We keep hearing the same thing from small cafés: they want fresh espresso ground straight into the portafilter, without paying for a top-end machine. I'd like us to build a countertop coffee grinder for them, 10,000 a year, at a factory cost under €400. It runs on 230 V. The barista picks a single, a double or "keep going", starts it one-handed with the portafilter, then lets go while it fills. An 18 g double should take no more than 5 seconds and repeat within about 1 g. In the rush that means a double every half minute for an hour.

It has to take standard portafilters: 58 mm basket, 70 mm across the rim, bowls anywhere from 25 to 45 mm deep. With a hand resting on one, count on 30 N. It should hold at least 800 g of beans. Fineness must shift by 10 microns or less at a time, open up to 1 mm for coarse coffee, and stay put while grinding. Staff must be able to take the bean container off, still loaded, without losing the setting. Space on the bar is tight: 650 mm under the shelf, 400 mm deep, and a strip 220 mm wide. One person has to lift it, so 22 kg at most.

Nobody may be able to reach moving parts, either through the beans or with the container off. It has to pass the usual European electrical safety rules, and everything that touches coffee must be fit for food. Expect steam, spills, oily grounds and wet cloths every day. It also ships by ordinary carrier, so assume 20 g knocks in the box.

---

**What the bar asks of the machine**

A double in 5 s means 3.6 g/s; I aim for 5 g/s to leave room for slow beans. At that rate 1 g is 0.2 s of running. The other hard cases are the 220 mm strip, 30 N on the portafilter holder, and 20 g on a heavy motor.

**Getting 18 g out in five seconds**

1. *Flat burrs, 83 mm, driven directly at 1,400 rpm.* The rim runs at π × 0.083 × 1,400/60 = 6.1 m/s. If output follows rim length times rim speed, 64 mm burrs would give 5 × (64/83)² = 3 g/s, or 6 s a double. A geared conical set would add a gearbox to the cost. The 550 W motor gives 550/147 = 3.75 Nm.

2. *Motor upright under the burrs.* Placed behind them, a 124 mm motor and a 115 mm chamber need a body about 248 mm deep instead of 180. That takes the machine from 339 to 407 mm, over the limit. Stacked, it is 577 mm high.

3. *One burr, used twice.* Both are the same stainless 420 piece, so one set of tools makes 20,000 a year. Stainless suits wet cloths; a harder tool steel would wear longer but rust.

4. *Timed doses.* Weighing needs a floating holder and a load cell, which the cost aim doesn't favour. A solid-state relay cuts the motor's power within a half cycle, 10 ms or 0.05 g.

**Setting the gap while the hopper stays still**

5. *A collar pushes a carrier that cannot turn.* Screwing the upper burr's carrier directly into the chamber is simpler, but the hopper and its gate handle would swing most of a turn over the range. Here the collar has an M108 × 1.5 thread and 250 ticks: 6 µm each. Three ears keep the carrier from turning.

6. *Springs push the same way as the grinding force.* Three springs, compressed 6.5 mm at about 7.5 N/mm, press the carrier up with about 146 N. That takes up the thread's play, so grinding cannot open the gap further.

7. *Two stops.* Burr contact ends the fine side. A screw in the best of six collar holes ends the coarse side at 1.2 to 1.4 mm.

**Beans in, fingers out**

8. *Hopper on a bayonet in the carrier's neck.* A 25 degree twist frees it without touching the collar. The gate slides 45 mm to clear a 40 mm throat, toward a front corner: straight to one side, its handle would take the machine to 240 to 245 mm across. A cone over the throat keeps hands away, and magnets in the hopper base close a reed switch in the relay's input: no hopper, no motor.

9. *Spout at 50 degrees, 30 mm bore.* Its floor, carried on in a straight line, meets the basket's level about 3 mm from the centre. The bridge carries part of a funnel round the basket's rear edge, which catches what falls short. A silicone flap at the chamber's outlet breaks clumps.

**Holding any bowl from 25 to 45 mm**

10. *Fixed bridge, sliding cradle.* A fixed fork fits one depth. The cradle hangs on two 8 mm rods, clamped by thumb screws, and leaves 19 to 52 mm under the bridge. The rim hooks into a groove under the bridge while the bowl presses a plunger and microswitch. One rod guide is slotted by 0.6 mm, so small errors in the rods' spacing don't jam them.

**A body that carries 10 kg of motor**

11. *Extruded aluminium shell.* One section gives 3 mm walls, a 6 mm front for threads and four screw ports. The same section in steel would add about 4 kg and pass 22 kg. A folded box of thin steel would need 16 nuts fixed into it.

12. *Motor hung from the chamber, chamber from four gusseted arms.* In an upright 20 g knock the motor loads each arm with 10.4 × 9.81 × 20/4 = 510 N, 40 mm out. A bare 5 × 18 mm arm would see 270 MPa, more than the casting can bear. With gussets the worst is about 40 MPa, near the tip.

**Making it**

- Chamber and both carriers: aluminium EN AC-44300 die castings; seats, guides and thread turned. They need draft and machining stock.
- Top cover, back plate, bridge, cradle: zinc die castings, polished and chromed, cored from the hidden side.
- Hopper and finger guard in clear copolyester; hopper base, lid, tray, pointer and bezel in ABS; gate in acetal: injection moulded, with even walls.
- Burrs: turned, milled, hardened, ground. The teeth must let straight cutters run out.
- Seal sleeve: turned, hardened, ground.
- Collar, knob, feet, rods, screws, plunger, trigger bush: turned from bar or tube.
- Shell: extruded, sawn, milled, powder coated. Spout: mitred tube welded to a stamped flange.
- Base plate and brackets: stamped galvanised steel. Badge: stamped aluminium. Flap, gasket, bezel strips and pads: die-cut sheet. Springs: coiled stainless wire. Control board: two layers, parts placed by machine.
- Bought: motor with an IEC 71 B14 face and an axially located, preloaded upper bearing, since a floating rotor would let the burrs part; shaft seal, display, encoder, switches, relay, supply, capacitor, fasteners.

**Putting it together**

1. Press the seal into the chamber, add the reed switch and screw on the motor. Fit the lower carrier with its burr and sleeve.
2. Fit encoder, knob, bezel brackets and rear-wall electrics to the empty shell.
3. Lower the grinding unit in from above and screw down its arms.
4. From the front, fit flap and spout, then the bezel with its foam strips and display.
5. Set the trigger switch on the back plate at the bench; fit the plate, then bridge and cradle.
6. Wire the base plate and close the shell with it and the feet.
7. Add gasket, cover, springs, upper carrier, collar, stop screw and pointer.
8. Twist in the hopper, add lid and tray. Test earth, insulation, rotation, interlock and dose.

**Check against the brief**

- Double in 5 s: to be tested; about 3.6 s expected.
- Repeat within 1 g, and a double every half minute for an hour: to be tested. The motor has a fan and a thermal protector, and the body has vents.
- Single, double or "keep going": to be tested; the touch display and knob are there to pick with, but the software isn't in the model and must be ready before release.
- One-handed start, hands-free filling: missed with narrow bowls, otherwise to be tested; the rim has about 3 mm of play in its groove, so the handle's weight must hold the plunger in. By the sizes, a bowl under about 67 mm across at the plunger's height won't reach the switching point. The plunger needs a longer reach and stroke, and a switch that allows them, worked out from the narrowest and widest bowls in use.
- Portafilters: met for depth and rim, with 19 to 52 mm of room and a groove for the 70 mm rim; narrow bowls are the trigger's problem above.
- 30 N on the holder: missed by calculation with the hand out on the handle, otherwise to be tested. At the cradle's front edge it holds by calculation: one thumb screw at 0.2 Nm holds about 75 N, and the rods' studs see 137 MPa. Out on the handle, it levers the rim up against the bridge and loads the cradle with more than 30 N. At 130 mm from the rim's rear edge, twice the distance to the cradle's front, that makes 60 N and 274 MPa, over the 240 MPa or so at which soft 303 yields. The studs must be thicker, sized for a hand at the handle's end.
- Beans: met. π × 0.76² × 1.4 dm = 2.5 litres, about 0.95 kg.
- Fineness: met, 6 µm a tick and at least 1.2 mm open. Holding the setting while grinding: to be tested.
- Loaded hopper off, setting kept: met with the gate shut, but about 60 g of beans stay below the gate.
- Height 577 mm and depth 339 mm, with 61 mm left for the cord's bend: met.
- Width 220 mm: met, with the gate's handle pulled out too. It opens at 45 degrees, toward a front corner: 137 × 0.71 + 13 = 110 mm to the handle's edge, plus 96 mm to the collar's lever, makes 206 mm.
- Mass: met, 18.5 kg.
- Moving parts and electrical safety: missed if one part of the interlock fails, otherwise to be tested. The interlock relies on one relay and one reed switch; either, failing closed, would defeat it. An electromechanical relay in series with the motor must cut the power too, its coil fed through a second reed switch beside the first and kept within that switch's 0.1 A rating; its contacts have to bear the starting current, so the motor has to be settled first.
- Food contact: to be tested. The die castings' alloy holds at most 0.1% copper, within the 0.6% that EN 601 allows; the commoner A380, with 3 to 4%, would miss it. What the bare chamber and lower carrier and the chromed upper carrier and bridge give off into coffee still has to be measured.
- Spills and steam: to be tested. The cover has a gasket and the vents a drain. The shell's rounded corners fall up to 1 mm away from the bezel's side edges, so a foam strip in each edge fills that gap, since the shell holds mains parts.
- 20 g knocks: missed sideways, otherwise to be tested; the arms hold an upright knock by calculation, but a sideways one levers on them harder. Toward a corner, with the motor's middle 182 mm below the arms, one arm takes 2,040 × 182/195 = 1,900 N: about 150 MPa near its tip, where the alloy yields at about 130. The motor's lower end needs a brace to the shell.
- Cost: not costed; parts, tools and assembly have to be priced against the €400 before release. Timed dosing, the shared burr, the extrusion and the cored castings serve it.

Still open: whether 550 W fits a 124 mm frame, since the trigger switch leaves only 4 mm beside it; whether the motor restarts on wedged beans with a run capacitor alone; and how long burrs at 55 HRC last.

The plunger's longer reach, the second relay with its reed switch, the thicker studs and the motor's brace aren't in the model that follows yet, and release waits for all four.

design.py (build123d, millimetres) builds the pieces and their assembly, and ends with product, the parts list, where each made piece names the folder of its shop programs. Its other words: bodies: what moves as one, the first standing still; joins: how the copies of a body hold; joints: a tree, each at 0 in the pose drawn; after: joints that move first; holds_by: the pair that keeps a setting, or hand, or load; stops: copies that meet at the end of a range; followers: pushed along until they touch; springs: their two ends; cables: drawn only; order: each copy with the way it comes from, and how far; show: about six seconds of the product at work; comes_out: pulls right out; beside: lies by the product; limbs: a latch, tab or flap that bends as part of its piece; carries: the load of its use; yearly: how many are made in a year; spec: the ratings, loads, sizes and flows of such a product; turn: leaves its place by turning. Part 1 of 3:

FILE: design.py
"""On-demand espresso grinder with 83 mm flat burrs."""
from math import asin, cos, degrees, hypot, radians, sin, sqrt, tan

from build123d import *


# Shell and base
WIDTH, CORNER, WALL = 180, 32, 3  # square section
FRONT_WALL, FRONT_FLAT = 6, 104  # thickened to take threads
SHELL_Z, SHELL_H = 18, 324
SHELL_TOP, FRONT = SHELL_Z + SHELL_H, -WIDTH / 2
PORT, PORT_D, PORT_THREAD = 69, 10, 14  # four M5 screw ports
PORTS = [(x, y) for x in (-PORT, PORT) for y in (-PORT, PORT)]
WINDOW_W, WINDOW_Z, WINDOW_R = 68, (240, 316), 6  # behind the bezel
TRIGGER_WINDOW = (46, 30)  # behind the back plate
VENT_L, VENT_W, VENT_ZS = 44, 5, range(150, 291, 10)  # rear wall
GUTTER_X, GUTTER, DRAIN_Y, DRAIN = 25, (2.5, 6), 83.5, (36, 3)  # two ribs lead drips from the vents past the mains parts to a drain
ROCKER_AT, ROCKER_CUT, ROCKER_RECESS, ROCKER_PANEL = (42, 90), (22.2, 30.2), (27, 35), 2  # for a 22 x 30 snap-in switch
ROCKER_RELIEFS = [(ROCKER_AT[0] + x * (ROCKER_CUT[0] / 2 - 0.5), ROCKER_AT[1] + z * (ROCKER_CUT[1] / 2 - 0.5)) for x in (-1, 1) for z in (-1, 1)]
FUSE_AT, FUSE_HOLE, CORD_AT, CORD_HOLE = (-44, 90), (12.3, 11.3), (-44, 45), (15.9, 14)  # double-D holes: diameter and flats
GASKET_W, GASKET_T, GASKET_FITTED = 4, 2, 1.3  # in the seam under the cover
BASE_T, BASE_INSET = 2, 2
FOOT_D, FOOT_BORE, FOOT_SEAT, PAD_T, PAD_D = 28, 11, 4, 2, 26
FOOT_H = SHELL_Z - BASE_T - PAD_T
TRAY_W, TRAY_H, TRAY_R, TRAY_T = 177, 10, 24, 2.2
TRAY_FRONT, TRAY_BACK, DECK_BACK = -244, -97, -84
TONGUE_BACK, TONGUE_W = -62, 104  # under the shell
BADGE, BADGE_T, BADGE_Z, BADGE_RIM, BADGE_SINK = (50, 16.5), 1, 65.5, 1.2, 0.3

# Motor with an IEC 71 B14 face (FT85)
MOTOR_Z, MOTOR_D, MOTOR_L = 255, 124, 190
SPIGOT_D, SHAFT_D, SHAFT_L, KEY, KEY_L = 70, 14, 30, 5, 20
SHAFT_TAP = 12.5  # DIN 332 centre hole, M5
KEYWAY_W, KEYWAY_R = KEY + 0.06, SHAFT_D / 2 + 2.3  # in the hub, a D10 sliding fit
MOTOR_SCREWS = PolarLocations(85 / 2, 4, 45).local_locations

# Burrs
BURR_D, BURR_BORE, BURR_T, BURR_GAP = 83, 49, 9, 0.3
BURR_SEAT, BURR_RECESS, BURR_COUNTERBORE = 3, 2, 8
BURR_SCREWS = PolarLocations(31, 3).local_locations
DISH_R, DISH_DEPTH = 37.5, 3.5  # the face falls toward the bore and draws the beans in
TOOTH_OFFSET = 14  # the grooves pass the axis by this much, so that they trail
GROOVES = {"breaker": (12, 90, 3, (17, 7), (36, -0.7)),  # count, vee's angle, gullet's width, start and end as (run, depth)
           "cutting": (36, 90, 2, (17, 5.5), (38, -0.45)),
           "finishing": (72, 120, 1.5, (27, 1.6), (40, -0.2))}

# Chamber and carriers, heights above the motor's face
STOCK = 0.5  # on cast faces that are machined
FLOOR, FLOOR_T, SWEEP_R, CHAMBER_R, GUIDE_D = 11, 5, 50, 57.5, 104
ARM_Z, ARM_T, ARM_W = SHELL_TOP - MOTOR_Z, 5, 18
CHAMBER_H, RECESS_H = 118.5, 3.5
GUSSET_T, GUSSET_H = 5.5, (35, 8)  # under each arm: at the wall and at the tip
SEAL_D, SEAL_T, SEAL_Z, SEAL_LIP_D, SEAL_LEAD = 38, 5, RECESS_H + 0.3, 29, (0.3, 0.8)  # DIN 3760 seat
SLEEVE_D, SLEEVE_BORE, SLEEVE_L, SLEEVE_LEAD = 28, 24, 11, (1.4, 3.8)  # the seal's track, with a 20 degree lead-in
HUB_D, JOURNAL_D, WASHER_T = 25, SLEEVE_BORE + 0.03, 3
THREAD_D, PITCH, RELIEF_Z, RELIEF_W, RELIEF_D = 108, 1.5, 99, 4, 108.6
DISC_D, DISC_Z, DISC_T, JOURNAL, VANE_T, VANE_R = 88, FLOOR + 1, 6, FLOOR + 0.3, 5, SWEEP_R - 0.7
LOWER_SEAT = DISC_Z + DISC_T
CORE_Z, KEYWAY_STOCK, KEYWAY_DRAFT = DISC_Z + 3, 0.8, 1.5  # the two cores of the hub meet at this height
UPPER_SEAT = LOWER_SEAT + 2 * BURR_T + BURR_GAP
GUIDE_Z = HUB_H = UPPER_SEAT - BURR_GAP - BURR_RECESS - 0.7  # hub and vanes end just under the upper carrier at its lowest
THRUST_Z, EAR_T, EAR_W = 102, 8, 10.2
RIM_H = THRUST_Z - UPPER_SEAT  # upper carrier, above its burr seat
NECK_D, NECK_BORE, NECK_DEPTH, NECK_THROAT, SKIRT_D, LEAD_IN = 53, 46, 17, 41, GUIDE_D - 0.08, 0.5
SPRING_R, SPRING_D, SPRING_WIRE, SPRING_L, SPRING_FREE = 59.5, 10, 1.4, 22, 28.5
SPRING_Z, EAR_R = THRUST_Z - EAR_T - SPRING_L, SPRING_R + 4
SPRING_ANGLES = (85, 210, 330)  # uneven, so the carrier goes in one way only and brings a hopper magnet over the reed switch
SPRINGS = [Rot(0, 0, a) * Pos(SPRING_R, 0) for a in SPRING_ANGLES]
COVER_SCREWS = PolarLocations(62, 3).local_locations
SENSOR_ANGLE, SENSOR_D, SENSOR_L = 285, 4, 25.5  # a reed switch in the relay's input: no hopper, no motor
SENSOR = Rot(0, 0, SENSOR_ANGLE) * COVER_SCREWS[0]
OUTLET_Y, OUTLET_W, OUTLET_H, OUTLET_SCREW_X = -59.5, 22, 21, 26
OUTLET_Z, OUTLET_SPIGOT = FLOOR + OUTLET_H / 2, 7  # the spout's flange seats on two spigots, which set the flap's squeeze
OUTLET_SCREWS = [Pos(x, OUTLET_Y, OUTLET_Z) * Rot(90, 0, 0) for x in (-OUTLET_SCREW_X, OUTLET_SCREW_X)]

# Top cover, collar and pointer
COVER_Z, COVER_SKIRT, COVER_SHOULDER, COVER_H = SHELL_TOP + GASKET_FITTED, 11.2, 21.5, 33.2
COVER_NECK_R, COVER_T, COVER_FLANGE = 72, 2.5, 3
COLLAR_Z, COLLAR_D, COLLAR_H, COLLAR_CHAMFER = 379, 141, 12, 2
COLLAR_BORE, BOSS_L = 59, COLLAR_Z - MOTOR_Z - THRUST_Z
THREAD_RELIEF, THREAD_ROOT_D = 3, 105.6
# The burrs meet at the fine end. At the coarse end a screw in the collar meets a rib in the carrier. The thread starts anywhere,
# so the screw takes that one of six holes which lets the burrs just touch first; the widest gap is then 1.2 to 1.4
STOP_R, STOP_D, STOP_RIB, STOP_ANGLE, STOP_COUNTERBORE, STOP_SEAT = 41, 6, 4, 81, 11, 10 - BOSS_L
STOP_HALF, FINE_TURN = degrees(asin((STOP_D + STOP_RIB + 0.2) / 2 / STOP_R)), 360 * BURR_GAP / PITCH
STOPS = PolarLocations(STOP_R, 6, STOP_ANGLE).local_locations
TICKS, TICK_DEPTH = 250, 0.2
TICK_ROW = [(1.5, 6.5), *[(1, 4)] * 4, (1.5, 5.5), *[(1, 4)] * 4]  # cutter and length, ten ticks
LEVER_Z, LEVER_ANGLES, LEVER_THREAD = 6.5, (111, 231, 351), 9  # M5 holes for the lever
LEVER_D, LEVER_L, LEVER_DOME, LEVER_STUD = 6, 25, 2.5, 7  # it stands in the rear hole
POINTER_Z, POINTER_W, POINTER_H, POINTER_T, POINTER_HOLE = 369.5, 13, 16.5, 2, 4.2

# Hopper
RING_Z, RING_H, RING_R, RING_T = 391.5, 37.5, 70.7, 2.5
HOPPER_TURN = 45  # the gate opens toward a front corner, so that its handle stays within the 220 mm strip
NECK_H = RING_Z - MOTOR_Z - UPPER_SEAT
THROAT_D, SPOUT_L = 40, 16  # throat and spigot
PIN_D, PIN_L, PIN_DEPTH, PIN_ANGLES = 4, 6, 6.5, (90, 270)  # bayonet pins in the carrier's neck
BAYONET_TURN, BAYONET_RAMP, BAYONET_END, BAYONET_ENTRY = 25, 4, -4.5, (6, 12.5)  # the ramps draw the base tight on the neck
MAGNET_D, MAGNET_T, MAGNETS = 10, 10, PolarLocations(58, 2, SENSOR_ANGLE - HOPPER_TURN).local_locations  # one for each way round
TOWER_H, TOWER_T, TOWERS = 18.5, 2, [Rot(0, 0, a) * Pos(56, 0) for a in (0, 125, -95)]  # uneven, so the hopper fits its base one way only
GATE_Z, GATE_T, GATE_W, GATE_TIP, GATE_TRAVEL = 400, 2.5, 54, 24, 45
TAB_END, TAB_D, TAB_NECK = -104.5, 26, 14
LUG_X, LUG_Y, LUG_L, LUG_W = -32.5, 23, 10, 2.4  # two under the hopper stop the gate at both ends
PRONG_L, PRONG_W, NUB_R, NUB_OUT = 22, 2.5, 2, 1.3  # the gate's sprung prongs click into the rails, shut and open
NUB_X, RAIL_T, RAIL_Y, RAIL_GAP = GATE_TIP + PRONG_L, 1.6, GATE_W / 2 + 0.3, 3.6
HOPPER_Z, HOPPER_H, HOPPER_T = RING_Z + RING_H + 0.3, 139.7, 2.5
HOPPER_RADII = (70, 79.7, 83.5)  # foot, half height, rim
HOPPER_KNEE, HOPPER_STEP_R = 5, 0.6  # the wall keeps its thickness round the step that enters the base
GUARD_Z, GUARD_R, GUARD_PEAK, GUARD_DOME, GUARD_T, GUARD_SEAT = 440.5, 36.5, 34.5, 12, 2, 4.5
POST_D, POSTS = 6.5, PolarLocations(33, 3, -60).local_locations
LID_R, LID_TOP_R, LID_SKIRT, LID_H, LID_T = 87, 78.5, 6.5, 8, 2.3
LID_RIBS, LID_GRIP = 4, 0.1  # inside the skirt, they press on the hopper's rim
PILOT = 2.3  # for 2.9 tapping screws

# Spout
SPOUT_D, SPOUT_WALL, SPOUT_FALL, SPOUT_MITRE = 38, 4, 50, 33
MOUTH_Y, MOUTH_Z = FRONT - 28, 207.5
FLAP_T, FLAP_FITTED, FLANGE_T, FLANGE = 1.5, 1.25, 2, (64, 63)
FLANGE_Y = OUTLET_Y - FLAP_FITTED - FLANGE_T
SPOUT_Z = MOUTH_Z + (FLANGE_Y - MOUTH_Y) * tan(radians(SPOUT_FALL))
SPOUT_LENGTH = (FLANGE_Y - MOUTH_Y) / cos(radians(SPOUT_FALL))
NOTCH_W, NOTCH_Z = SPOUT_D + 1, 230  # in the shell, behind the spout

# Display and knob
BEZEL_Z, BEZEL_W, BEZEL_R, BEZEL_T = 294.5, 130, 8, 2.4
BEZEL_FACE_H, BEZEL_OUT, BEZEL_TILT, BEZEL_BACK = 88, 26.5, 25, (-57, 40.5)
BEZEL_SLOT = (64, 11)
STRIP_X, STRIP_SEAT = 56, 1  # from here outward the bezel's edge is stepped for foam, as the shell's corners fall away from it
BEZEL_SCREW_X, BEZEL_SCREW_Y, BEZEL_SCREW_Z = 65.5, -14, 10  # one sunk in each side, into a bracket on the shell
BEZEL_SCREWS = [Pos(side * BEZEL_SCREW_X, BEZEL_SCREW_Y, BEZEL_SCREW_Z) * Rot(0, side * 90, 0) for side in (-1, 1)]
MOUNT_X, MOUNT_T, MOUNT_L, MOUNT_H, MOUNT_SCREWS = 62.4, 2, 21, 15, [(15, -6), (15, 6)]  # those brackets
MOUNTS = [Pos(side * MOUNT_X, BEZEL_SCREW_Y) * Rot(0, 0, 90 + side * 90) for side in (-1, 1)]
GLASS, GLASS_T, SCREEN, SCREEN_UP, LCD, LCD_T = (124, 81.5), 1.5, (95, 54), 2, (105.5, 67), 4.5
TAPE, TAPE_R, TAPE_T, TAPE_WINDOW, TAPE_UP = (123, 80.5), 6, 0.5, (108, 70), 1.2  # under the glass
FACE = Plane(Pos(0, 0, BEZEL_OUT) * Rot(-BEZEL_TILT, 0, 0))
KNOB_AT, KNOB_D, KNOB_H, KNOB_GAP, KNOB_BORE, KNOB_SCREW_Z = (-37, 204), 33, 10.5, 1.5, 8, 4
ENCODER_HOLE, ENCODER_RECESS, KNOB_THREAD = 7.2, (16, 3.5), 9

# Portafilter holder, for a 58 mm basket
TRIGGER_Z, PLATE_W, PLATE_T, PLATE_R, PLATE_SPAN = 144, 100, 5, 9, (-34, 35.5)
PLATE_SCREW_X, PLATE_SEAT, LOBE_R, LOBE_Y = 41.5, 3, 17, -36
GROOVE_W, GROOVE_DEPTH, GROOVE_TOP = 22, 2.5, 15
BRIDGE_Z, BRIDGE_W, BRIDGE_D, BRIDGE_H = 156, 88, 35, 13.5
BASKET_Y, BASKET_R, FUNNEL_R, FUNNEL_Z = -50, 29, 39, 3.5
RIM_Y, RIM_RADII, RIM_DEPTH = -47.8, (28.7, 37.5), 2  # the basket's rim, 58.4 inside and 70 outside, hooks into this groove in the underside
BRIDGE_SCREW_Z, BRIDGE_SEAT, PEG_X, PEG_D = 8.3, 5, 22, 4
ROD_X, ROD_Y, ROD_D, ROD_L, ROD_DOME, ROD_HOLE = 32.5, -20, 8, 66.5, 3, 8.1
ROD_FLOAT = 0.6  # the left hole is this much longer, so that the two rods cannot bind
ROD_STUD, ROD_RUNOUT, ROD_SEAT = 12.5, 1.2, 0.5  # the M5 stud's plain root centres the rod, and its shoulder seats on a spot face
THUMB_Z, THUMB_SHANK, THUMB_NECK, THUMB_HEAD = 9.3, 9, (7, 3.5), (12, 4)
CRADLE_Z, CRADLE_W, CRADLE_L, CRADLE_T = 117, 84, 78, 3.5
CRADLE_BOSS = ROD_SEAT + ROD_STUD  # under each rod, for over two diameters of thread in the zinc
FORK_W, FORK_Y, CRADLE_TONGUE = 29, -47.5, 16
BUSH_D, BUSH_L, BUSH_STEM = 14, 13, PLATE_T - GROOVE_DEPTH + FRONT_WALL
BUSH_BORE, BUSH_DEPTH, BUSH_TAIL_BORE = 6.5, 12, 3
PLUNGER_D, PLUNGER_DOME, PLUNGER_OUT, PLUNGER_TRAVEL, PLUNGER_NECK, PLUNGER_TAIL = 6.35, 2.8, 3, 2, 4.5, 2.85
RETURN_D, RETURN_WIRE, RETURN_L, RETURN_FREE = 6, 0.5, 8, 12
BRACKET_T, BRACKET_W, BRACKET_X, BRACKET_L, BRACKET_H = 1.5, 22, 3.5, 17, 17
BRACKET_SCREWS = [(14, -6), (14, 6)]  # into bosses behind the back plate
SWITCH_Y, SWITCH_Z, SWITCH_SLOT, SWITCH_SET = 2.75, 12, 2.4, 1.2  # set in slots to trip just before the plunger's stop
SWITCH_HOLES = [(SWITCH_Y + y, SWITCH_Z) for y in (-4.75, 4.75)]

# Electrics on the base plate
BOARD_AT, BOARD, BOARD_T, BOARD_LIFT, BOARD_HOLE = (0, -52), (76, 48), 1.6, 6, 3.2
BOARD_HOLES = [(x, y) for x in (-33, 33) for y in (-19, 19)]
STANDOFFS = [(BOARD_AT[0] + x, BOARD_AT[1] + y) for x, y in BOARD_HOLES]
SUPPLY_AT, RELAY_AT, CAPACITOR_AT, EARTH_AT = (-52, 8), (55, 2), (8, 57), (-48, 58)
SUPPLY_SCREWS = [(SUPPLY_AT[0], SUPPLY_AT[1] + y) for y in (-19.5, 19.5)]
BASE_STUDS = [(RELAY_AT[0], RELAY_AT[1] + y) for y in (-23.8, 23.8)] + [(CAPACITOR_AT[0] + 35, CAPACITOR_AT[1])]
SOCKETS = {"supply": ("XH", (-19, 17), 180), "display": ("XH", (-10.5, -17), 0), "relay": ("XH", (30, 11.55), -90),  # JST series, first pin, the row's angle
           "encoder": ("PH", (-30, 3.27), -90), "trigger": ("PH", (30, 0), -90)}  # no two are alike in series and pin count
SOCKET_PITCH, SOCKET_H, PLUG_AT, PLUG_D = {"XH": 2.5, "PH": 2}, 6, (10, 170), 37
SHELL_EARTH_AT = (0, BADGE_Z)  # tapped through behind the badge
INTAKE_XS, INTAKE_W, INTAKE_L = range(-18, 28, 9), 5, 44

UP = (Align.CENTER, Align.CENTER, Align.MIN)
CUT = Mode.SUBTRACT


def turned(*points):
    """A solid of revolution about Z through (radius, z), or (radius, z, fillet)."""
    face = Face(Wire.make_polygon([(r, 0, z) for r, z, *_ in points]))
    for r, z, *radius in points:
        if radius:
            face = face.fillet_2d(*radius, [face.vertices().sort_by_distance((r, 0, z))[0]])
    return Solid.revolve(face, 360, Axis.Z)


def post(d, start, end, draft=0):
    """A round post, d across at start, that narrows toward end by its draft."""
    return turned((0, start), (d / 2, start), (d / 2 - abs(end - start) * tan(radians(draft)), end), (0, end))


def radial(angle, z):
    """The place whose Z points away from the axis."""
    return Rot(0, 0, angle) * Pos(0, 0, z) * Rot(0, 90, 0)


def front(x, z, out=0):
    """The place whose Z points out of the shell's front."""
    return Pos(x, FRONT - out, z) * Rot(90, 0, 0)


def rear(x, z, out=0):
    return Pos(x, out - FRONT, z) * Rot(-90, 0, 0)


# ---------------------------------------------------------------- body

def shell_section():
    with BuildSketch() as s:
        RectangleRounded(WIDTH, WIDTH, CORNER)
        RectangleRounded(WIDTH - 2 * WALL, WIDTH - 2 * WALL, CORNER - WALL, mode=CUT)
        with Locations((0, FRONT + WALL)):
            Trapezoid(FRONT_FLAT + 2 * (FRONT_WALL - WALL), FRONT_WALL - WALL, 45, align=(Align.CENTER, Align.MIN))
        with PolarLocations(PORT * sqrt(2), 4, 45):
            Rectangle(15, 4, align=(Align.MIN, Align.CENTER))
            Circle(PORT_D / 2)
            Circle(4.2 / 2, mode=CUT)
            Rectangle(PORT_D, 2, align=(Align.MAX, Align.CENTER), mode=CUT)
        with Locations((-GUTTER_X, -FRONT - WALL), (GUTTER_X, -FRONT - WALL)):
            Rectangle(*GUTTER, align=(Align.CENTER, Align.MAX))
    return s.sketch


def double_d(d, flats):
    with BuildSketch() as s:
        Circle(d / 2)
        Rectangle(flats, d + 1, mode=Mode.INTERSECT)
    return s.sketch


MOUNT_HOLES = [(side * (MOUNT_X - x), BEZEL_Z + BEZEL_SCREW_Y + y) for side in (-1, 1) for x, y in MOUNT_SCREWS]
FRONT_TAPS = {3: [(x, TRIGGER_Z) for x in (-PLATE_SCREW_X, PLATE_SCREW_X)] + MOUNT_HOLES, 4: [(0, BRIDGE_Z + BRIDGE_SCREW_Z), SHELL_EARTH_AT]}


def make_shell():
    """Heights are taken from the bench."""
    with BuildPart() as p:
        extrude(Pos(0, 0, SHELL_Z) * shell_section(), SHELL_H)
        with Locations(*PORTS):
            add([post(5, SHELL_Z, SHELL_Z + PORT_THREAD), post(5, SHELL_TOP, SHELL_TOP - PORT_THREAD)], mode=CUT)
        with BuildSketch(Plane(front(0, 0))):
            with Locations((0, sum(WINDOW_Z) / 2)):
                RectangleRounded(WINDOW_W, WINDOW_Z[1] - WINDOW_Z[0], WINDOW_R)
            with Locations((0, WINDOW_Z[0])):
                SlotCenterToCenter(2 * (WINDOW_Z[0] - NOTCH_Z), NOTCH_W, rotation=90)
            with Locations((0, TRIGGER_Z)):
                RectangleRounded(*TRIGGER_WINDOW, WINDOW_R)
            for d, places in [*FRONT_TAPS.items(), (ENCODER_HOLE, [KNOB_AT])]:
                with Locations(*places):
                    Circle(d / 2)
        extrude(amount=-FRONT_WALL, mode=CUT)
        add(front(*KNOB_AT) * post(ENCODER_RECESS[0], 0, -ENCODER_RECESS[1]), mode=CUT)
        with BuildSketch(Plane(front(0, 0, -WIDTH))):
            with Locations(*[(0, z) for z in VENT_ZS]):
                SlotOverall(VENT_L, VENT_W)
            with Locations(ROCKER_AT):
                RectangleRounded(*ROCKER_CUT, 2)
            with Locations(*ROCKER_RELIEFS):
                Circle(2.5 / 2)
            for at, size in ((FUSE_AT, FUSE_HOLE), (CORD_AT, CORD_HOLE)):
                with Locations(at):
                    add(double_d(*size))
        extrude(amount=WALL, mode=CUT)
        with BuildSketch(Plane(rear(*ROCKER_AT))):
            RectangleRounded(*ROCKER_RECESS, 3)
        extrude(amount=ROCKER_PANEL - WALL, mode=CUT)
    return p.part


BASE_HOLES = [(5.5, PORTS), (4.2, STANDOFFS), (3.4, SUPPLY_SCREWS), (4, [EARTH_AT, *BASE_STUDS])]


def make_base_plate():
    with BuildPart() as p:
        with BuildSketch():
            RectangleRounded(WIDTH - 2 * BASE_INSET, WIDTH - 2 * BASE_INSET, CORNER - BASE_INSET)
            for d, places in BASE_HOLES:
                with Locations(*places):
                    Circle(d / 2, mode=CUT)
            with Locations(*[(x, 0) for x in INTAKE_XS]):
                SlotOverall(INTAKE_L, INTAKE_W, rotation=90, mode=CUT)
            with Locations((0, DRAIN_Y)):
                SlotOverall(*DRAIN, mode=CUT)
        extrude(amount=BASE_T)
    return p.part

def make_foot():
    with BuildPart() as p:
        Cylinder(FOOT_D / 2, FOOT_H, align=UP)
        chamfer(p.edges().filter_by(GeomType.CIRCLE), 0.5)
        add([post(FOOT_BORE, 0, FOOT_H - FOOT_SEAT), post(5.5, 0, FOOT_H)], mode=CUT)
    return p.part


def make_ring(outer, bore, height):
    with BuildPart() as p:
        Cylinder(outer / 2, height, align=UP)
        Cylinder(bore / 2, height, align=UP, mode=CUT)
    return p.part


def make_foot_pad():
    return make_ring(PAD_D, FOOT_BORE, PAD_T)

def make_tray():
    """A basin, and a deck whose tongue lies between the front feet."""
    length, middle = TRAY_BACK - TRAY_FRONT, (TRAY_BACK + TRAY_FRONT) / 2
    with BuildPart() as p:
        with BuildSketch(Plane.XY.offset(TRAY_H)) as deck:
            with Locations((0, (DECK_BACK + TRAY_FRONT) / 2)):
                RectangleRounded(TRAY_W, DECK_BACK - TRAY_FRONT, TRAY_R)
            with Locations((0, DECK_BACK)):
                RectangleRounded(TONGUE_W, 2 * (TONGUE_BACK - DECK_BACK), 5)
            fillet([v for v in deck.vertices() if abs(abs(v.X) - TONGUE_W / 2) + abs(v.Y - DECK_BACK) < 0.01], 12)
        extrude(amount=-TRAY_T, taper=2)
        with BuildSketch(Plane.XY.offset(TRAY_H)):
            with Locations((0, middle)):
                RectangleRounded(TRAY_W, length, TRAY_R)
        extrude(amount=-TRAY_H, taper=2)
        fillet(p.edges().group_by(Axis.Z)[0], 1.5)
        with BuildSketch(Plane.XY.offset(TRAY_H)):
            with Locations((0, middle)):
                RectangleRounded(TRAY_W - 2 * TRAY_T, length - 2 * TRAY_T, TRAY_R - TRAY_T)
        extrude(amount=TRAY_T - TRAY_H, taper=6, mode=CUT)
        fillet(p.edges().filter_by_position(Axis.Z, TRAY_T - 0.01, TRAY_T + 0.01), 2.5)
        fillet(p.faces().sort_by(Axis.Z)[-1].inner_wires()[0].edges(), 1)
    return p.part


def make_badge():
    """Its field is embossed down inside a raised rim."""
    with BuildPart() as p:
        with BuildSketch(Plane.XY.offset(BADGE_SINK)):
            SlotOverall(*BADGE)
        extrude(amount=BADGE_T)
        for z, mode in ((0, Mode.ADD), (BADGE_T, CUT)):
            with BuildSketch(Plane.XY.offset(z + BADGE_SINK)):
                SlotOverall(*(size - 2 * BADGE_RIM for size in BADGE))
            extrude(amount=-BADGE_SINK, taper=45, mode=mode)
    return p.part


def make_cover_gasket():
    with BuildPart() as p:
        with BuildSketch():
            RectangleRounded(WIDTH, WIDTH, CORNER)
            RectangleRounded(WIDTH - 2 * GASKET_W, WIDTH - 2 * GASKET_W, CORNER - GASKET_W, mode=CUT)
        extrude(amount=GASKET_T)
    return p.part


def cover_outline(z, inset, round_neck=False):
    """Eight edges round the cover: four sides and four corners, or the eight arcs that they run into."""
    if not round_neck:
        r, c = CORNER - inset, WIDTH / 2 - CORNER
        quarter = [Edge.make_line((c + r, -c, z), (c + r, c, z)), Edge.make_circle(r, Plane((c, c, z)), 0, 90)]
    else:
        quarter = [Edge.make_circle(COVER_NECK_R - inset, Plane((0, 0, z)), a, b) for a, b in ((-33, 33), (33, 57))]
    return Wire([edge.rotate(Axis.Z, 90 * k) for k in range(4) for edge in quarter])


def cover_casting():
    under = COVER_H - COVER_FLANGE
    outside = [cover_outline(0, 0), cover_outline(COVER_SKIRT, 0.2), cover_outline(COVER_SHOULDER, 0, True), cover_outline(COVER_H, 0.2, True)]
    inside = [cover_outline(0, COVER_T), cover_outline(COVER_SKIRT - 1.7, COVER_T + 0.35),
              cover_outline(COVER_SHOULDER - 1.7, COVER_T, True), cover_outline(under, COVER_T + 0.35, True)]
    with BuildPart() as p:
        add(Solid.make_loft(outside, ruled=True))
        fillet(p.edges().group_by(Axis.Z)[-1], 1)
        add(Solid.make_loft(inside, ruled=True), mode=CUT)
        with Locations((0, 3.5 - COVER_NECK_R)):
            add(post(6.5, under, COVER_SHOULDER + 1, 2))  # takes the pointer's screw
        add(post(THREAD_D + 2, under, COVER_H, -4), mode=CUT)
        with BuildSketch(Plane.XY.offset(under)):  # the carrier's ears lift out through these
            with Locations(*[Rot(0, 0, a) * Pos(EAR_R + 1.5, 0) for a in SPRING_ANGLES]):
                RectangleRounded(15, EAR_W + 2, 2, align=(Align.MAX, Align.CENTER))
        extrude(amount=COVER_FLANGE, taper=-4, mode=CUT)
        with Locations(*COVER_SCREWS):
            add(turned((0, under), (1.7, under), (1.75, COVER_H - 1.61), (3.36, COVER_H), (0, COVER_H)), mode=CUT)
    return p.part


def make_top_cover():
    with BuildPart() as p:
        add(cover_casting())
        add(radial(-90, POINTER_Z - COVER_Z) * post(2.5, COVER_NECK_R - 8, COVER_NECK_R + 1), mode=CUT)
    return p.part


def neck_behind_pointer():
    """The cover's neck, seen from the pointer."""
    neck = post(2 * COVER_NECK_R, COVER_SHOULDER, COVER_SHOULDER + 2 * POINTER_H, 1)
    return POINTER_AT.inverse() * Pos(0, 0, COVER_Z) * neck


POINTER_AT = front(0, POINTER_Z, COVER_NECK_R + FRONT)


def make_pointer():
    low, high = -POINTER_HOLE, POINTER_H - POINTER_HOLE
    with BuildPart() as p:
        with BuildSketch(Plane.XY.offset(-0.5)) as s:
            Polygon((-POINTER_W / 2, low), (POINTER_W / 2, low), (1.1, high), (-1.1, high), align=None)
            fillet(s.vertices(), 0.8)
        extrude(amount=POINTER_T + 0.5, taper=2)
        fillet(p.edges().group_by(Axis.Z)[-1], 0.4)
        with BuildSketch(Plane.XY.offset(POINTER_T)):
            with Locations((0, 7.3)):
                SlotOverall(8, 1.2, rotation=90)
        extrude(amount=0.6, taper=10)
        add([neck_behind_pointer(), post(2.9, -1, POINTER_T)], mode=CUT)
    return p.part


# ---------------------------------------------------------------- grinding unit

def chamber_casting():
    top, pocket, bore, tip = CHAMBER_H + STOCK, FLOOR - FLOOR_T, GUIDE_D / 2 - STOCK, PORT * sqrt(2) - PORT_D / 2 - 1
    with BuildPart() as p:
        add(turned((0, -STOCK), (CHAMBER_R - 1.5, -STOCK), (CHAMBER_R, ARM_Z), (CHAMBER_R - 0.6, top), (0, top)))
        for angle in (45, 135):
            with BuildSketch(Plane.XY.offset(ARM_Z)):
                SlotCenterToCenter(2 * PORT * sqrt(2), ARM_W, rotation=angle)
            extrude(amount=ARM_T, taper=3)
            with BuildSketch(Plane.XY.offset(ARM_Z)):
                SlotCenterToCenter(2 * tip - GUSSET_T, GUSSET_T, rotation=angle)
            extrude(amount=-GUSSET_H[0], taper=1)
        add(turned((CHAMBER_R + 1, ARM_Z - GUSSET_H[0]), (tip, ARM_Z - GUSSET_H[1]), (tip, ARM_Z - GUSSET_H[0])), mode=CUT)
        with Locations(*SPRINGS):
            add(turned((0, SPRING_Z - 4), (8.7, SPRING_Z - 4), (9.3, ARM_Z), (8.7, top), (0, top)))
        with Locations(*COVER_SCREWS, SENSOR):
            add(post(9.5, ARM_Z, top, 1.2))
        with Locations(*[(0.94 * at.position.X, 0.94 * at.position.Y) for at in (*COVER_SCREWS, SENSOR)]):
            add(post(8.5, ARM_Z, top, 1.2))
        with BuildSketch(Plane.XZ.offset(-OUTLET_Y)):
            with Locations((0, OUTLET_Z)):
                RectangleRounded(OUTLET_W + 9, OUTLET_H + 9, 4)
                with GridLocations(2 * OUTLET_SCREW_X, 1, 2, 1):
                    Circle(4.2)
        extrude(amount=-15, taper=-2)
        with Locations(*OUTLET_SCREWS):
            add(post(OUTLET_SPIGOT, 0, FLAP_FITTED, 2))
        add(turned((0, FLOOR), (SWEEP_R, FLOOR, 0.6), (bore, RELIEF_Z + 1), (bore + 0.8, RELIEF_Z + 2),
                   (bore + 1.2, top), (0, top)), mode=CUT)
        with BuildSketch(Plane.XZ.offset(-OUTLET_Y)):
            with Locations((0, OUTLET_Z)):
                RectangleRounded(OUTLET_W, OUTLET_H, 2)
        extrude(amount=-13, taper=3, mode=CUT)
        with Locations(*SPRINGS):
            add(post(SPRING_D + 0.6, SPRING_Z, top, -1.5), mode=CUT)
        with BuildSketch(Plane.XY.offset(THRUST_Z - EAR_T - 3)):
            with Locations(*SPRINGS):
                Rectangle(12, EAR_W + 0.6, align=(Align.MAX, Align.CENTER))
        extrude(amount=top - THRUST_Z + EAR_T + 3, taper=-1.5, mode=CUT)
        # the floor is cored from below, round the seal's boss, the spigot's ring and the four screws
        ring, seat = SPIGOT_D / 2 - STOCK, SEAL_D / 2 - STOCK
        add(turned((0, -STOCK), (ring, -STOCK), (ring - 0.5, pocket, 1), (23.5, pocket, 1), (23.2, RECESS_H), (seat, RECESS_H),
                   (seat - 0.4, SEAL_Z + SEAL_T - STOCK, 0.5), (SEAL_LIP_D / 2 - STOCK, SEAL_Z + SEAL_T - STOCK),
                   (SEAL_LIP_D / 2 - 0.8, FLOOR), (0, FLOOR)), mode=CUT)
        with BuildSketch(Plane.XY.offset(-STOCK)):
            Circle(SWEEP_R + 2)
            Circle(SPIGOT_D / 2 + 3.5, mode=CUT)
            with Locations(*MOTOR_SCREWS):
                Circle(6, mode=CUT)
                Rectangle(8, 12, align=(Align.MAX, Align.CENTER), mode=CUT)
        extrude(amount=pocket + STOCK, taper=4, mode=CUT)
        fillet(p.edges(Select.LAST).group_by(Axis.Z)[-1], 0.6)
        with Locations(*MOTOR_SCREWS):
            add(turned((0, -STOCK), (3.85, -STOCK), (3.3, FLOOR - 3.42), (6.72, FLOOR), (0, FLOOR)), mode=CUT)
        with Locations(*PORTS):
            add(post(5.6, ARM_Z, ARM_Z + ARM_T, -4), mode=CUT)
    return p.part


def make_chamber():
    with BuildPart() as p:
        add(chamber_casting())
        add([post(WIDTH, -1, 0), post(WIDTH, CHAMBER_H, CHAMBER_H + 1)], mode=CUT)
        add([post(SPIGOT_D, 0, RECESS_H), post(SEAL_D, 0, SEAL_Z + SEAL_T), post(SEAL_LIP_D, 0, FLOOR)], mode=CUT)
        add([turned((0, RECESS_H), (SEAL_D / 2 + SEAL_LEAD[0], RECESS_H), (SEAL_D / 2, RECESS_H + SEAL_LEAD[1]), (0, RECESS_H + SEAL_LEAD[1])),
             post(THREAD_D + 1, CHAMBER_H, CHAMBER_H - 1, 45), SENSOR * post(SENSOR_D + 0.1, ARM_Z, CHAMBER_H)], mode=CUT)
        add([post(GUIDE_D, GUIDE_Z, CHAMBER_H), post(RELIEF_D, RELIEF_Z, RELIEF_Z + RELIEF_W), post(THREAD_D, RELIEF_Z, CHAMBER_H)], mode=CUT)
        with Locations(*COVER_SCREWS):
            add([post(3, CHAMBER_H, CHAMBER_H - 7), post(2.5, CHAMBER_H, CHAMBER_H - 9)], mode=CUT)
        with Locations(*OUTLET_SCREWS):
            add([post(4, FLAP_FITTED, -8.5), post(3.3, 0, -11)], mode=CUT)
    return p.part


def lower_carrier_casting():
    hub, rim, seat = HUB_D / 2, DISC_D / 2, BURR_D / 2 - STOCK
    with BuildPart() as p:
        add(turned((SHAFT_D / 2 - 0.5, -STOCK), (JOURNAL_D / 2 + 0.5, -STOCK), (JOURNAL_D / 2 + 0.8, DISC_Z, 0.5), (rim + 0.3, DISC_Z), (rim, LOWER_SEAT + BURR_RECESS),
                   (seat, LOWER_SEAT + BURR_RECESS), (seat - 0.2, LOWER_SEAT + STOCK), (25, LOWER_SEAT + STOCK), (24, LOWER_SEAT - 1),
                   (hub + 1, LOWER_SEAT - 1, 1.5), (hub - 0.5, HUB_H + STOCK), (SHAFT_D / 2 - 0.5, HUB_H + STOCK), (SHAFT_D / 2 - 1.1, CORE_Z)))
        with BuildSketch(Plane.XY.offset(DISC_Z)):
            with PolarLocations(VANE_R + 1, 3, 60):
                RectangleRounded(VANE_R + 0.5 - BURR_D / 2, VANE_T, 1, align=(Align.MAX, Align.CENTER))
        extrude(amount=HUB_H + STOCK - DISC_Z, taper=1.2)
        for end in (-STOCK, HUB_H + STOCK):  # the keyway is cored from both ends, so that the broach stays in the sound skin
            with BuildSketch(Plane.XY.offset(CORE_Z)):
                RectangleRounded(KEYWAY_R - KEYWAY_STOCK, KEYWAY_W - 2 * KEYWAY_STOCK, 0.8, align=(Align.MIN, Align.CENTER))
            extrude(amount=end - CORE_Z, taper=-KEYWAY_DRAFT, mode=CUT)
    return p.part


def make_lower_carrier():
    with BuildPart() as p:
        add(lower_carrier_casting())
        add([post(DISC_D, -1, 0), post(WIDTH, HUB_H, HUB_H + 1), post(SHAFT_D, 0, HUB_H), post(SHAFT_D + 1, 0, 1, 45)], mode=CUT)
        add([Pos(0, 0, z) * make_ring(*size) for z, size in ((0, (2 * HUB_D, JOURNAL_D, JOURNAL)), (LOWER_SEAT, (BURR_D, 40, 3)), (0, (WIDTH, 2 * VANE_R, HUB_H)))], mode=CUT)
        chamfer(p.edges().group_by(Axis.Z)[0].sort_by(SortBy.LENGTH)[-1], 0.5)
        Box(KEYWAY_R, KEYWAY_W, HUB_H, align=(Align.MIN, Align.CENTER, Align.MIN), mode=CUT)  # DIN 6885 keyway
        with Locations(*BURR_SCREWS):
            add(post(4, DISC_Z, LOWER_SEAT), mode=CUT)
    return p.part


def make_seal_sleeve():
    r, bore = SLEEVE_D / 2, SLEEVE_BORE / 2
    with BuildPart() as p:
        add(turned((bore, 0), (r - SLEEVE_LEAD[0], 0), (r, SLEEVE_LEAD[1]), (r, SLEEVE_L), (bore + 0.3, SLEEVE_L), (bore, SLEEVE_L - 0.3)))
    return p.part


def upper_carrier_casting():
    ear, rim, top, low = RIM_H - EAR_T - STOCK, RIM_H + STOCK, NECK_H + STOCK, -BURR_RECESS - STOCK
    skirt, neck, bore, throat, seat = GUIDE_D / 2, NECK_D / 2 + 0.4, NECK_BORE / 2 - 0.3, NECK_THROAT / 2, NECK_H - NECK_DEPTH + STOCK
    with BuildPart() as p:
        add(turned((BURR_BORE / 2, -STOCK), (BURR_D / 2 - 0.6, -STOCK, 0.5), (BURR_D / 2 - 0.4, low), (skirt + 0.4, low), (skirt + 1.2, ear),
                   (skirt - 0.5, ear), (skirt - 0.8, rim), (47.8, rim), (46.6, 4.5, 1.5), (neck + 1.4, 4.5, 1.5),
                   (neck, top), (bore, top), (bore - 0.5, seat, 0.5), (throat, seat), (throat + 1.4, 7)))
        with Locations(*BURR_SCREWS):
            add(post(8.5, 4, 12, 3))
        with BuildSketch(Plane.XY.offset(ear)):
            with Locations(*SPRINGS):
                Circle(EAR_W / 2)
                Rectangle(10, EAR_W, align=(Align.MAX, Align.CENTER))
        extrude(amount=EAR_T - 0.5, taper=2)
        with BuildSketch(Plane.XY.offset(RIM_H - 1)):
            with Locations((NECK_D / 2 - 1, 0)):
                Rectangle(skirt - 1.5 - NECK_D / 2, STOP_RIB, align=(Align.MIN, Align.CENTER))
        extrude(amount=5 - RIM_H, taper=-1)
    return p.part


def make_upper_carrier():
    with BuildPart() as p:
        add(upper_carrier_casting())
        add([post(WIDTH, -4, -BURR_RECESS), post(BURR_D, -4, 0), post(WIDTH, NECK_H, NECK_H + 1), post(NECK_BORE, NECK_H, NECK_H - NECK_DEPTH)], mode=CUT)
        add([Pos(0, 0, -4) * make_ring(WIDTH, SKIRT_D, RIM_H - EAR_T + 4), Pos(0, 0, RIM_H) * make_ring(WIDTH, NECK_D, NECK_H),
             make_ring(WIDTH, 2 * EAR_R, NECK_H)], mode=CUT)
        chamfer(p.edges().group_by(Axis.Z)[0].sort_by(SortBy.LENGTH)[-1], LEAD_IN)
        with Locations(*BURR_SCREWS):
            add([post(4, 0, 7), post(3.3, 0, 9.5)], mode=CUT)
        add([radial(angle, NECK_H - PIN_DEPTH) * post(PIN_D, 0, NECK_D) for angle in PIN_ANGLES], mode=CUT)
    return p.part


def groove(angle, gullet, start, end):
    """On a sloping run a pointed cutter leaves a tooth's relieved back, and an end mill beside it the next one's upright cutting face."""
    run, rise = end[0] - start[0], start[1] - end[1]
    high = start[1] + 0.5
    half = high / sqrt(tan(radians(90 - angle / 2)) ** 2 - (rise / run) ** 2)
    with BuildPart() as p:
        with BuildSketch(Plane((start[0], TOOTH_OFFSET, BURR_T - start[1]), (0, 1, 0), (1, 0, 0))):
            Polygon((0, 0), (half, high), (-half, high), align=None)
            Rectangle(gullet, high, align=(Align.MAX, Align.MIN))
            with Locations((-gullet / 2, 0)):
                Ellipse(gullet / 2, gullet / 2 * rise / run)
        extrude(amount=hypot(run, rise), dir=(run, 0, rise))
    return p.part


def make_burr():
    """Three rows of saw teeth. The finest runs out just inside the rim, so that the gap alone sets the size."""
    r, bore = BURR_D / 2 - 0.02, BURR_BORE / 2
    with BuildPart() as p:
        add(turned((bore, 0), (r - 0.6, 0), (r, 0.6), (r, BURR_T), (DISH_R, BURR_T), (bore, BURR_T - DISH_DEPTH)))
        for count, *shape in GROOVES.values():
            cut = groove(*shape)
            with PolarLocations(0, count):
                add(cut, mode=CUT)
        with Locations(*BURR_SCREWS):
            add([post(4.5, 0, BURR_T), post(BURR_COUNTERBORE, BURR_SEAT, BURR_T)], mode=CUT)
    return p.part


def make_collar():
    r, thread = COLLAR_D / 2, THREAD_D / 2
    with BuildPart() as p:
        add(turned((COLLAR_BORE / 2, -BOSS_L), (thread - 1.2, -BOSS_L), (thread, 1.2 - BOSS_L),
                   (thread, -THREAD_RELIEF), (THREAD_ROOT_D / 2, -THREAD_RELIEF), (THREAD_ROOT_D / 2, 0), (r, 0),
                   (r, COLLAR_H - COLLAR_CHAMFER), (r - COLLAR_CHAMFER, COLLAR_H), (COLLAR_BORE / 2, COLLAR_H)))
        row = [Rot(0, 0, 360 / TICKS * k) * Pos(0, TICK_DEPTH - r - d / 2) * post(d, 0, length) for k, (d, length) in enumerate(TICK_ROW)]
        with PolarLocations(0, TICKS // len(TICK_ROW)):
            add(row, mode=CUT)
        with Locations(*[radial(angle, LEVER_Z) for angle in LEVER_ANGLES]):
            add([post(5, r - LEVER_THREAD, r), post(4.2, r - LEVER_THREAD - 3, r)], mode=CUT)
        with Locations(*STOPS):
            add([post(STOP_D, -BOSS_L, STOP_SEAT), post(STOP_COUNTERBORE, STOP_SEAT, COLLAR_H)], mode=CUT)
    return p.part


def make_collar_lever():
    return studded_pin(LEVER_D, LEVER_L, LEVER_DOME, LEVER_STUD)


def make_carrier_spring():
    return make_ring(SPRING_D, SPRING_D - 2 * SPRING_WIRE, SPRING_L)


FLAP, FLAP_HOLE, FINGER_W, FINGER_GAP = (66, OUTLET_H + 10), OUTLET_SPIGOT + 0.2, 3.2, 3.1
OUTLET_UP = MOTOR_Z + OUTLET_Z - SPOUT_Z  # the window's middle above the spout's axis


def make_outlet_flap():
    """A gasket whose three soft fingers hang in the window and break the clumps."""
    with BuildPart() as p:
        with BuildSketch():
            RectangleRounded(*FLAP, 4)
            Rectangle(OUTLET_W, OUTLET_H, mode=CUT)
            with Locations((0, FINGER_GAP / 2)):
                with GridLocations(FINGER_W + FINGER_GAP, 1, 3, 1):
                    Rectangle(FINGER_W, OUTLET_H - FINGER_GAP)
            with GridLocations(2 * OUTLET_SCREW_X, 1, 2, 1):
                Circle(FLAP_HOLE / 2, mode=CUT)
        extrude(amount=FLAP_T)
    return p.part


def make_spout_flange():
    with BuildPart() as p:
        with BuildSketch():
            RectangleRounded(*FLANGE, 12)
            with Locations((0, OUTLET_UP)):
                RectangleRounded(OUTLET_W + 1, OUTLET_H + 1, 3, mode=CUT)
                with GridLocations(2 * OUTLET_SCREW_X, 1, 2, 1):
                    Circle(4.5 / 2, mode=CUT)
        extrude(amount=FLANGE_T)
    return p.part


def make_spout():
    with BuildPart() as p:
        add(Pos(0, 0, -SPOUT_D) * make_ring(SPOUT_D, SPOUT_D - 2 * SPOUT_WALL, SPOUT_LENGTH + 2 * SPOUT_D))
        split(bisect_by=Plane(Rot(-SPOUT_FALL, 0, 0)))
        split(bisect_by=Plane(Pos(0, 0, SPOUT_LENGTH) * Rot(-SPOUT_MITRE, 0, 0)), keep=Keep.BOTTOM)
    return p.part

# ---------------------------------------------------------------- hopper

def gate_slot():
    return Pos(-RING_R - 2, -RAIL_Y, GATE_Z - RING_Z - 0.2) * Solid.make_box(12, 2 * RAIL_Y, GATE_T + 0.5)

def bayonet_slot(angle):
    """Up from the spigot's end, then round over a ramp, which the pin touches when the hopper is tight."""
    (near, far), roof, slope = BAYONET_ENTRY, PIN_D / 2 + 0.3 - PIN_DEPTH, tan(radians(BAYONET_RAMP))
    ramp = [(x, -PIN_DEPTH - PIN_D / 2 - slope * x) for x in (BAYONET_END, near)]
    with BuildPart() as p:
        with BuildSketch(Plane.XZ.offset(-NECK_BORE / 4)) as s:
            Polygon(*ramp, (near, -SPOUT_L), (far, -SPOUT_L), (far, roof), (BAYONET_END, roof), align=None)
            fillet(s.vertices().filter_by(lambda v: v.Y > -SPOUT_L + 1), 1.2)
        extrude(amount=-2 * RING_R)
    return p.part.rotate(Axis.Z, angle - 90)


def make_hopper_base():
    t, r, throat, spigot, slide = RING_T, RING_R, THROAT_D / 2, NECK_BORE / 2 - 0.15, GATE_Z - RING_Z
    with BuildPart() as p:
        add(turned((throat + 0.3, -SPOUT_L), (spigot - 0.7, -SPOUT_L), (spigot - 0.15, 1.5 - SPOUT_L), (spigot, 0), (r - 6, 0), (r - 0.7, 4.5),
                   (r, RING_H), (r - t, RING_H), (r - t - 0.7, 5.7, 1), (r - 7, t, 1), (throat + 2.2, t, 0.8), (throat + 2, slide - 0.2), (throat, slide - 0.2)))
        fillet(p.edges().filter_by(GeomType.CIRCLE).filter_by_position(Axis.Z, 4.4, 4.6), 2)
        with BuildSketch(Plane.XY.offset(slide - 0.2)):  # rails under the gate
            with Locations((-41, 12), (-41, -12)):
                Rectangle(47, RAIL_T)
        extrude(amount=t - slide + 0.2, taper=-0.5)
        with BuildSketch(Plane.XY.offset(slide + GATE_T)):  # rails beside it, with a gap for each nub, shut and open
            with Locations((NUB_X + 6, RAIL_Y + RAIL_T / 2), (NUB_X + 6, -RAIL_Y - RAIL_T / 2)):
                Rectangle(110, RAIL_T, align=(Align.MAX, Align.CENTER))
            with Locations((NUB_X, 0), (NUB_X - GATE_TRAVEL, 0)):
                Rectangle(RAIL_GAP, 2 * GATE_W, mode=CUT)
        extrude(amount=t - slide - GATE_T, dir=(0, 0, 1), taper=-0.5)
        add(turned((0, -SPOUT_L), (throat + 0.3, -SPOUT_L), (throat, slide - 0.2), (0, slide - 0.2)), mode=CUT)
        with Locations(*TOWERS):
            add(post(10.5, TOWER_H, t, -1))
            add([post(7.2, 0, TOWER_H - TOWER_T, 1), post(3.2, 0, TOWER_H)], mode=CUT)
        with Locations(*MAGNETS):
            add(post(MAGNET_D + 3.6, t - 1, t + 4, 1))
            add(post(MAGNET_D + 0.15, t, t + 4, -1), mode=CUT)
        add([gate_slot(), *[bayonet_slot(angle - HOPPER_TURN) for angle in PIN_ANGLES]], mode=CUT)
    return p.part


def make_gate():
    with BuildPart() as p:
        with BuildSketch() as s:
            with Locations((NUB_X, 0)):
                Rectangle(WIDTH, GATE_W, align=(Align.MAX, Align.CENTER))
            with Locations((GATE_TIP, 0)):
                RectangleRounded(2 * PRONG_L, GATE_W - 2 * PRONG_W, 2, align=(Align.MIN, Align.CENTER), mode=CUT)
            Circle(RING_R - 0.8, mode=Mode.INTERSECT)
            with Locations((TAB_END + TAB_D / 2, 0)):
                Circle(TAB_D / 2)
                Rectangle(2 * TAB_D, TAB_NECK, align=(Align.MIN, Align.CENTER))
            fillet([v for v in s.vertices() if abs(abs(v.Y) - TAB_NECK / 2) < 0.01], 3)
            for side in (-1, 1):
                with Locations((NUB_X, side * (GATE_W / 2 + NUB_OUT - NUB_R))):
                    Circle(NUB_R)
                with Locations((LUG_X + GATE_TRAVEL / 2, side * LUG_Y)):
                    SlotOverall(GATE_TRAVEL + LUG_L, LUG_W + 0.6, mode=CUT)
        extrude(amount=GATE_T)
    return p.part


def make_hopper():
    foot, middle, rim = HOPPER_RADII
    t, throat, step = HOPPER_T, THROAT_D / 2, RING_R - RING_T - 0.3
    low, posts, bosses = GATE_Z + GATE_T + 0.3 - HOPPER_Z, GUARD_Z - HOPPER_Z, RING_Z + TOWER_H - HOPPER_Z
    knee = (foot - t + 0.7, HOPPER_KNEE)
    bowl = turned((0, low + 2), (throat + 1, low + 2), (step - 1, -2), (step - 1, posts), (0, posts))  # posts, bosses and lugs end inside the floor
    with BuildPart() as p:
        with BuildSketch(Plane.XZ) as s:
            with BuildLine():
                ThreePointArc((foot, 0), (middle, HOPPER_H / 2), (rim, HOPPER_H - 25))
                Polyline((rim, HOPPER_H - 25), (rim + 0.4, HOPPER_H), (rim + 0.4 - t, HOPPER_H), (rim - t, HOPPER_H - 25))
                ThreePointArc((rim - t, HOPPER_H - 25), (middle - t, HOPPER_H / 2), knee)
                Polyline(knee, (step - 3.5, -2), (throat + 0.1, low + 2.6), (throat, low), (throat + 2.5, low), (throat + 2.6, low + 1),
                         (step - 0.1, -3), (step, 0), (foot, 0))
            make_face()
            fillet(s.vertices().sort_by_distance((step, 0))[0], HOPPER_STEP_R)
        revolve(axis=Axis.Z)
        add([at * post(POST_D - 0.3, posts, low, -0.5) & bowl for at in POSTS])
        add([at * post(6, bosses, -3, -1) - bowl for at in TOWERS])
        with Locations(*POSTS):
            add([post(PILOT + 0.1, posts, posts - 10, 0.6), post(4, low, posts - 12, 1.5)], mode=CUT)
        with Locations(*TOWERS):
            add(post(PILOT + 0.1, bosses, bosses + 9, 0.6), mode=CUT)
        with BuildPart():
            with BuildSketch(Plane.XY.offset(low - GATE_T)):
                with Locations((LUG_X, -LUG_Y), (LUG_X, LUG_Y)):
                    SlotOverall(LUG_L - 0.05, LUG_W)
            extrude(amount=18, taper=-0.6)
            add(bowl, mode=CUT)
    return p.part


def make_finger_guard():
    r, t = GUARD_R, GUARD_T * sqrt(2)
    with BuildPart() as p:
        with BuildSketch(Plane.XZ) as s:
            Polygon((0, GUARD_PEAK - t), (r - t, 0), (r, 0), (r - 0.02, 1.1), (0, GUARD_PEAK), (0.02 - r, 1.1), (-r, 0), (t - r, 0), align=None)
            fillet(s.vertices().sort_by(Axis.Y)[-1], GUARD_DOME)
            fillet(s.vertices().sort_by_distance((0, GUARD_PEAK - t))[0], GUARD_DOME - GUARD_T)
            split(bisect_by=Plane.YZ)
        revolve(axis=Axis.Z)
        with Locations(*POSTS):
            add(post(POST_D - 0.3, 0, GUARD_SEAT - 0.5, 1))
        with Locations(*POSTS[1:]):
            add(post(PILOT - 0.1, 0, -3))
        with Locations(POSTS[0]):
            add(post(POST_D - 0.3, 0, GUARD_SEAT, 1))
            add([post(5.8, GUARD_SEAT, GUARD_PEAK, -1), post(3.2, 0, GUARD_SEAT, -1)], mode=CUT)
    return p.part


def make_lid():
    rim, t = HOPPER_RADII[2] + 0.4, LID_T
    with BuildPart() as p:
        add(turned((0, LID_H), (LID_TOP_R, LID_H), (LID_R - 0.15, 0.5), (LID_R, -LID_SKIRT), (rim + 1.1, -LID_SKIRT), (rim + 0.95, 0, 0.6),
                   (rim - 2, 0), (rim - 2.1, 1.9, 1), (LID_TOP_R - 0.9, LID_H - t, 1), (0, LID_H - t)))
        fillet([e for e in p.edges().filter_by(GeomType.CIRCLE) if e.center().Z > 0.4 and e.radius in (LID_TOP_R, LID_R - 0.15)], 1.2)
        with PolarLocations(rim - LID_GRIP + 1.2, LID_RIBS, 45):
            add(turned((0, 0), (1.2, 0), (1.15, -3), (0.3, 1 - LID_SKIRT), (0, 1 - LID_SKIRT)))
    return p.part


# ---------------------------------------------------------------- display and knob

def bezel_body(inset):
    low, high = BEZEL_BACK
    with BuildPart() as p:
        with BuildSketch():
            with Locations((0, (low + high) / 2)):
                RectangleRounded(BEZEL_W + 1.6 - 2 * inset, high - low - 2 * inset, BEZEL_R - inset)
        with BuildSketch(FACE.offset(-1.6 * inset)):
            with Locations((0, 0.3 * inset)):
                RectangleRounded(BEZEL_W - 2 * inset, BEZEL_FACE_H - 2.5 * inset, BEZEL_R - inset)
        loft(ruled=True)
    return p.part


def bezel_pocket(size, up, radius, top, bottom):
    """A drafted pocket between two depths below the bezel's face; its walls stand square to the shell."""
    lean, draft = (bottom - top) * tan(radians(BEZEL_TILT)), 0.03 * (bottom - top)
    with BuildPart() as p:
        for depth, shift, more in ((top, -lean / 2, draft), (bottom, lean / 2, 0)):
            with BuildSketch(FACE.offset(-depth)):
                with Locations((0, up + shift)):
                    RectangleRounded(size[0] + 2 * more, size[1] + lean + 2 * more, radius + more)
        loft(ruled=True)
    return p.part


def bezel_notch():
    """The slot under the bezel, and the room for the spout."""
    with BuildPart() as p:
        with BuildSketch(Plane.XZ.offset(-BEZEL_BACK[0])):
            Rectangle(BEZEL_SLOT[0], 2 * BEZEL_SLOT[1])
            with Locations((0, 2)):
                Circle(SPOUT_D / 2 + 1)
        extrude(amount=-14)
    return p.part
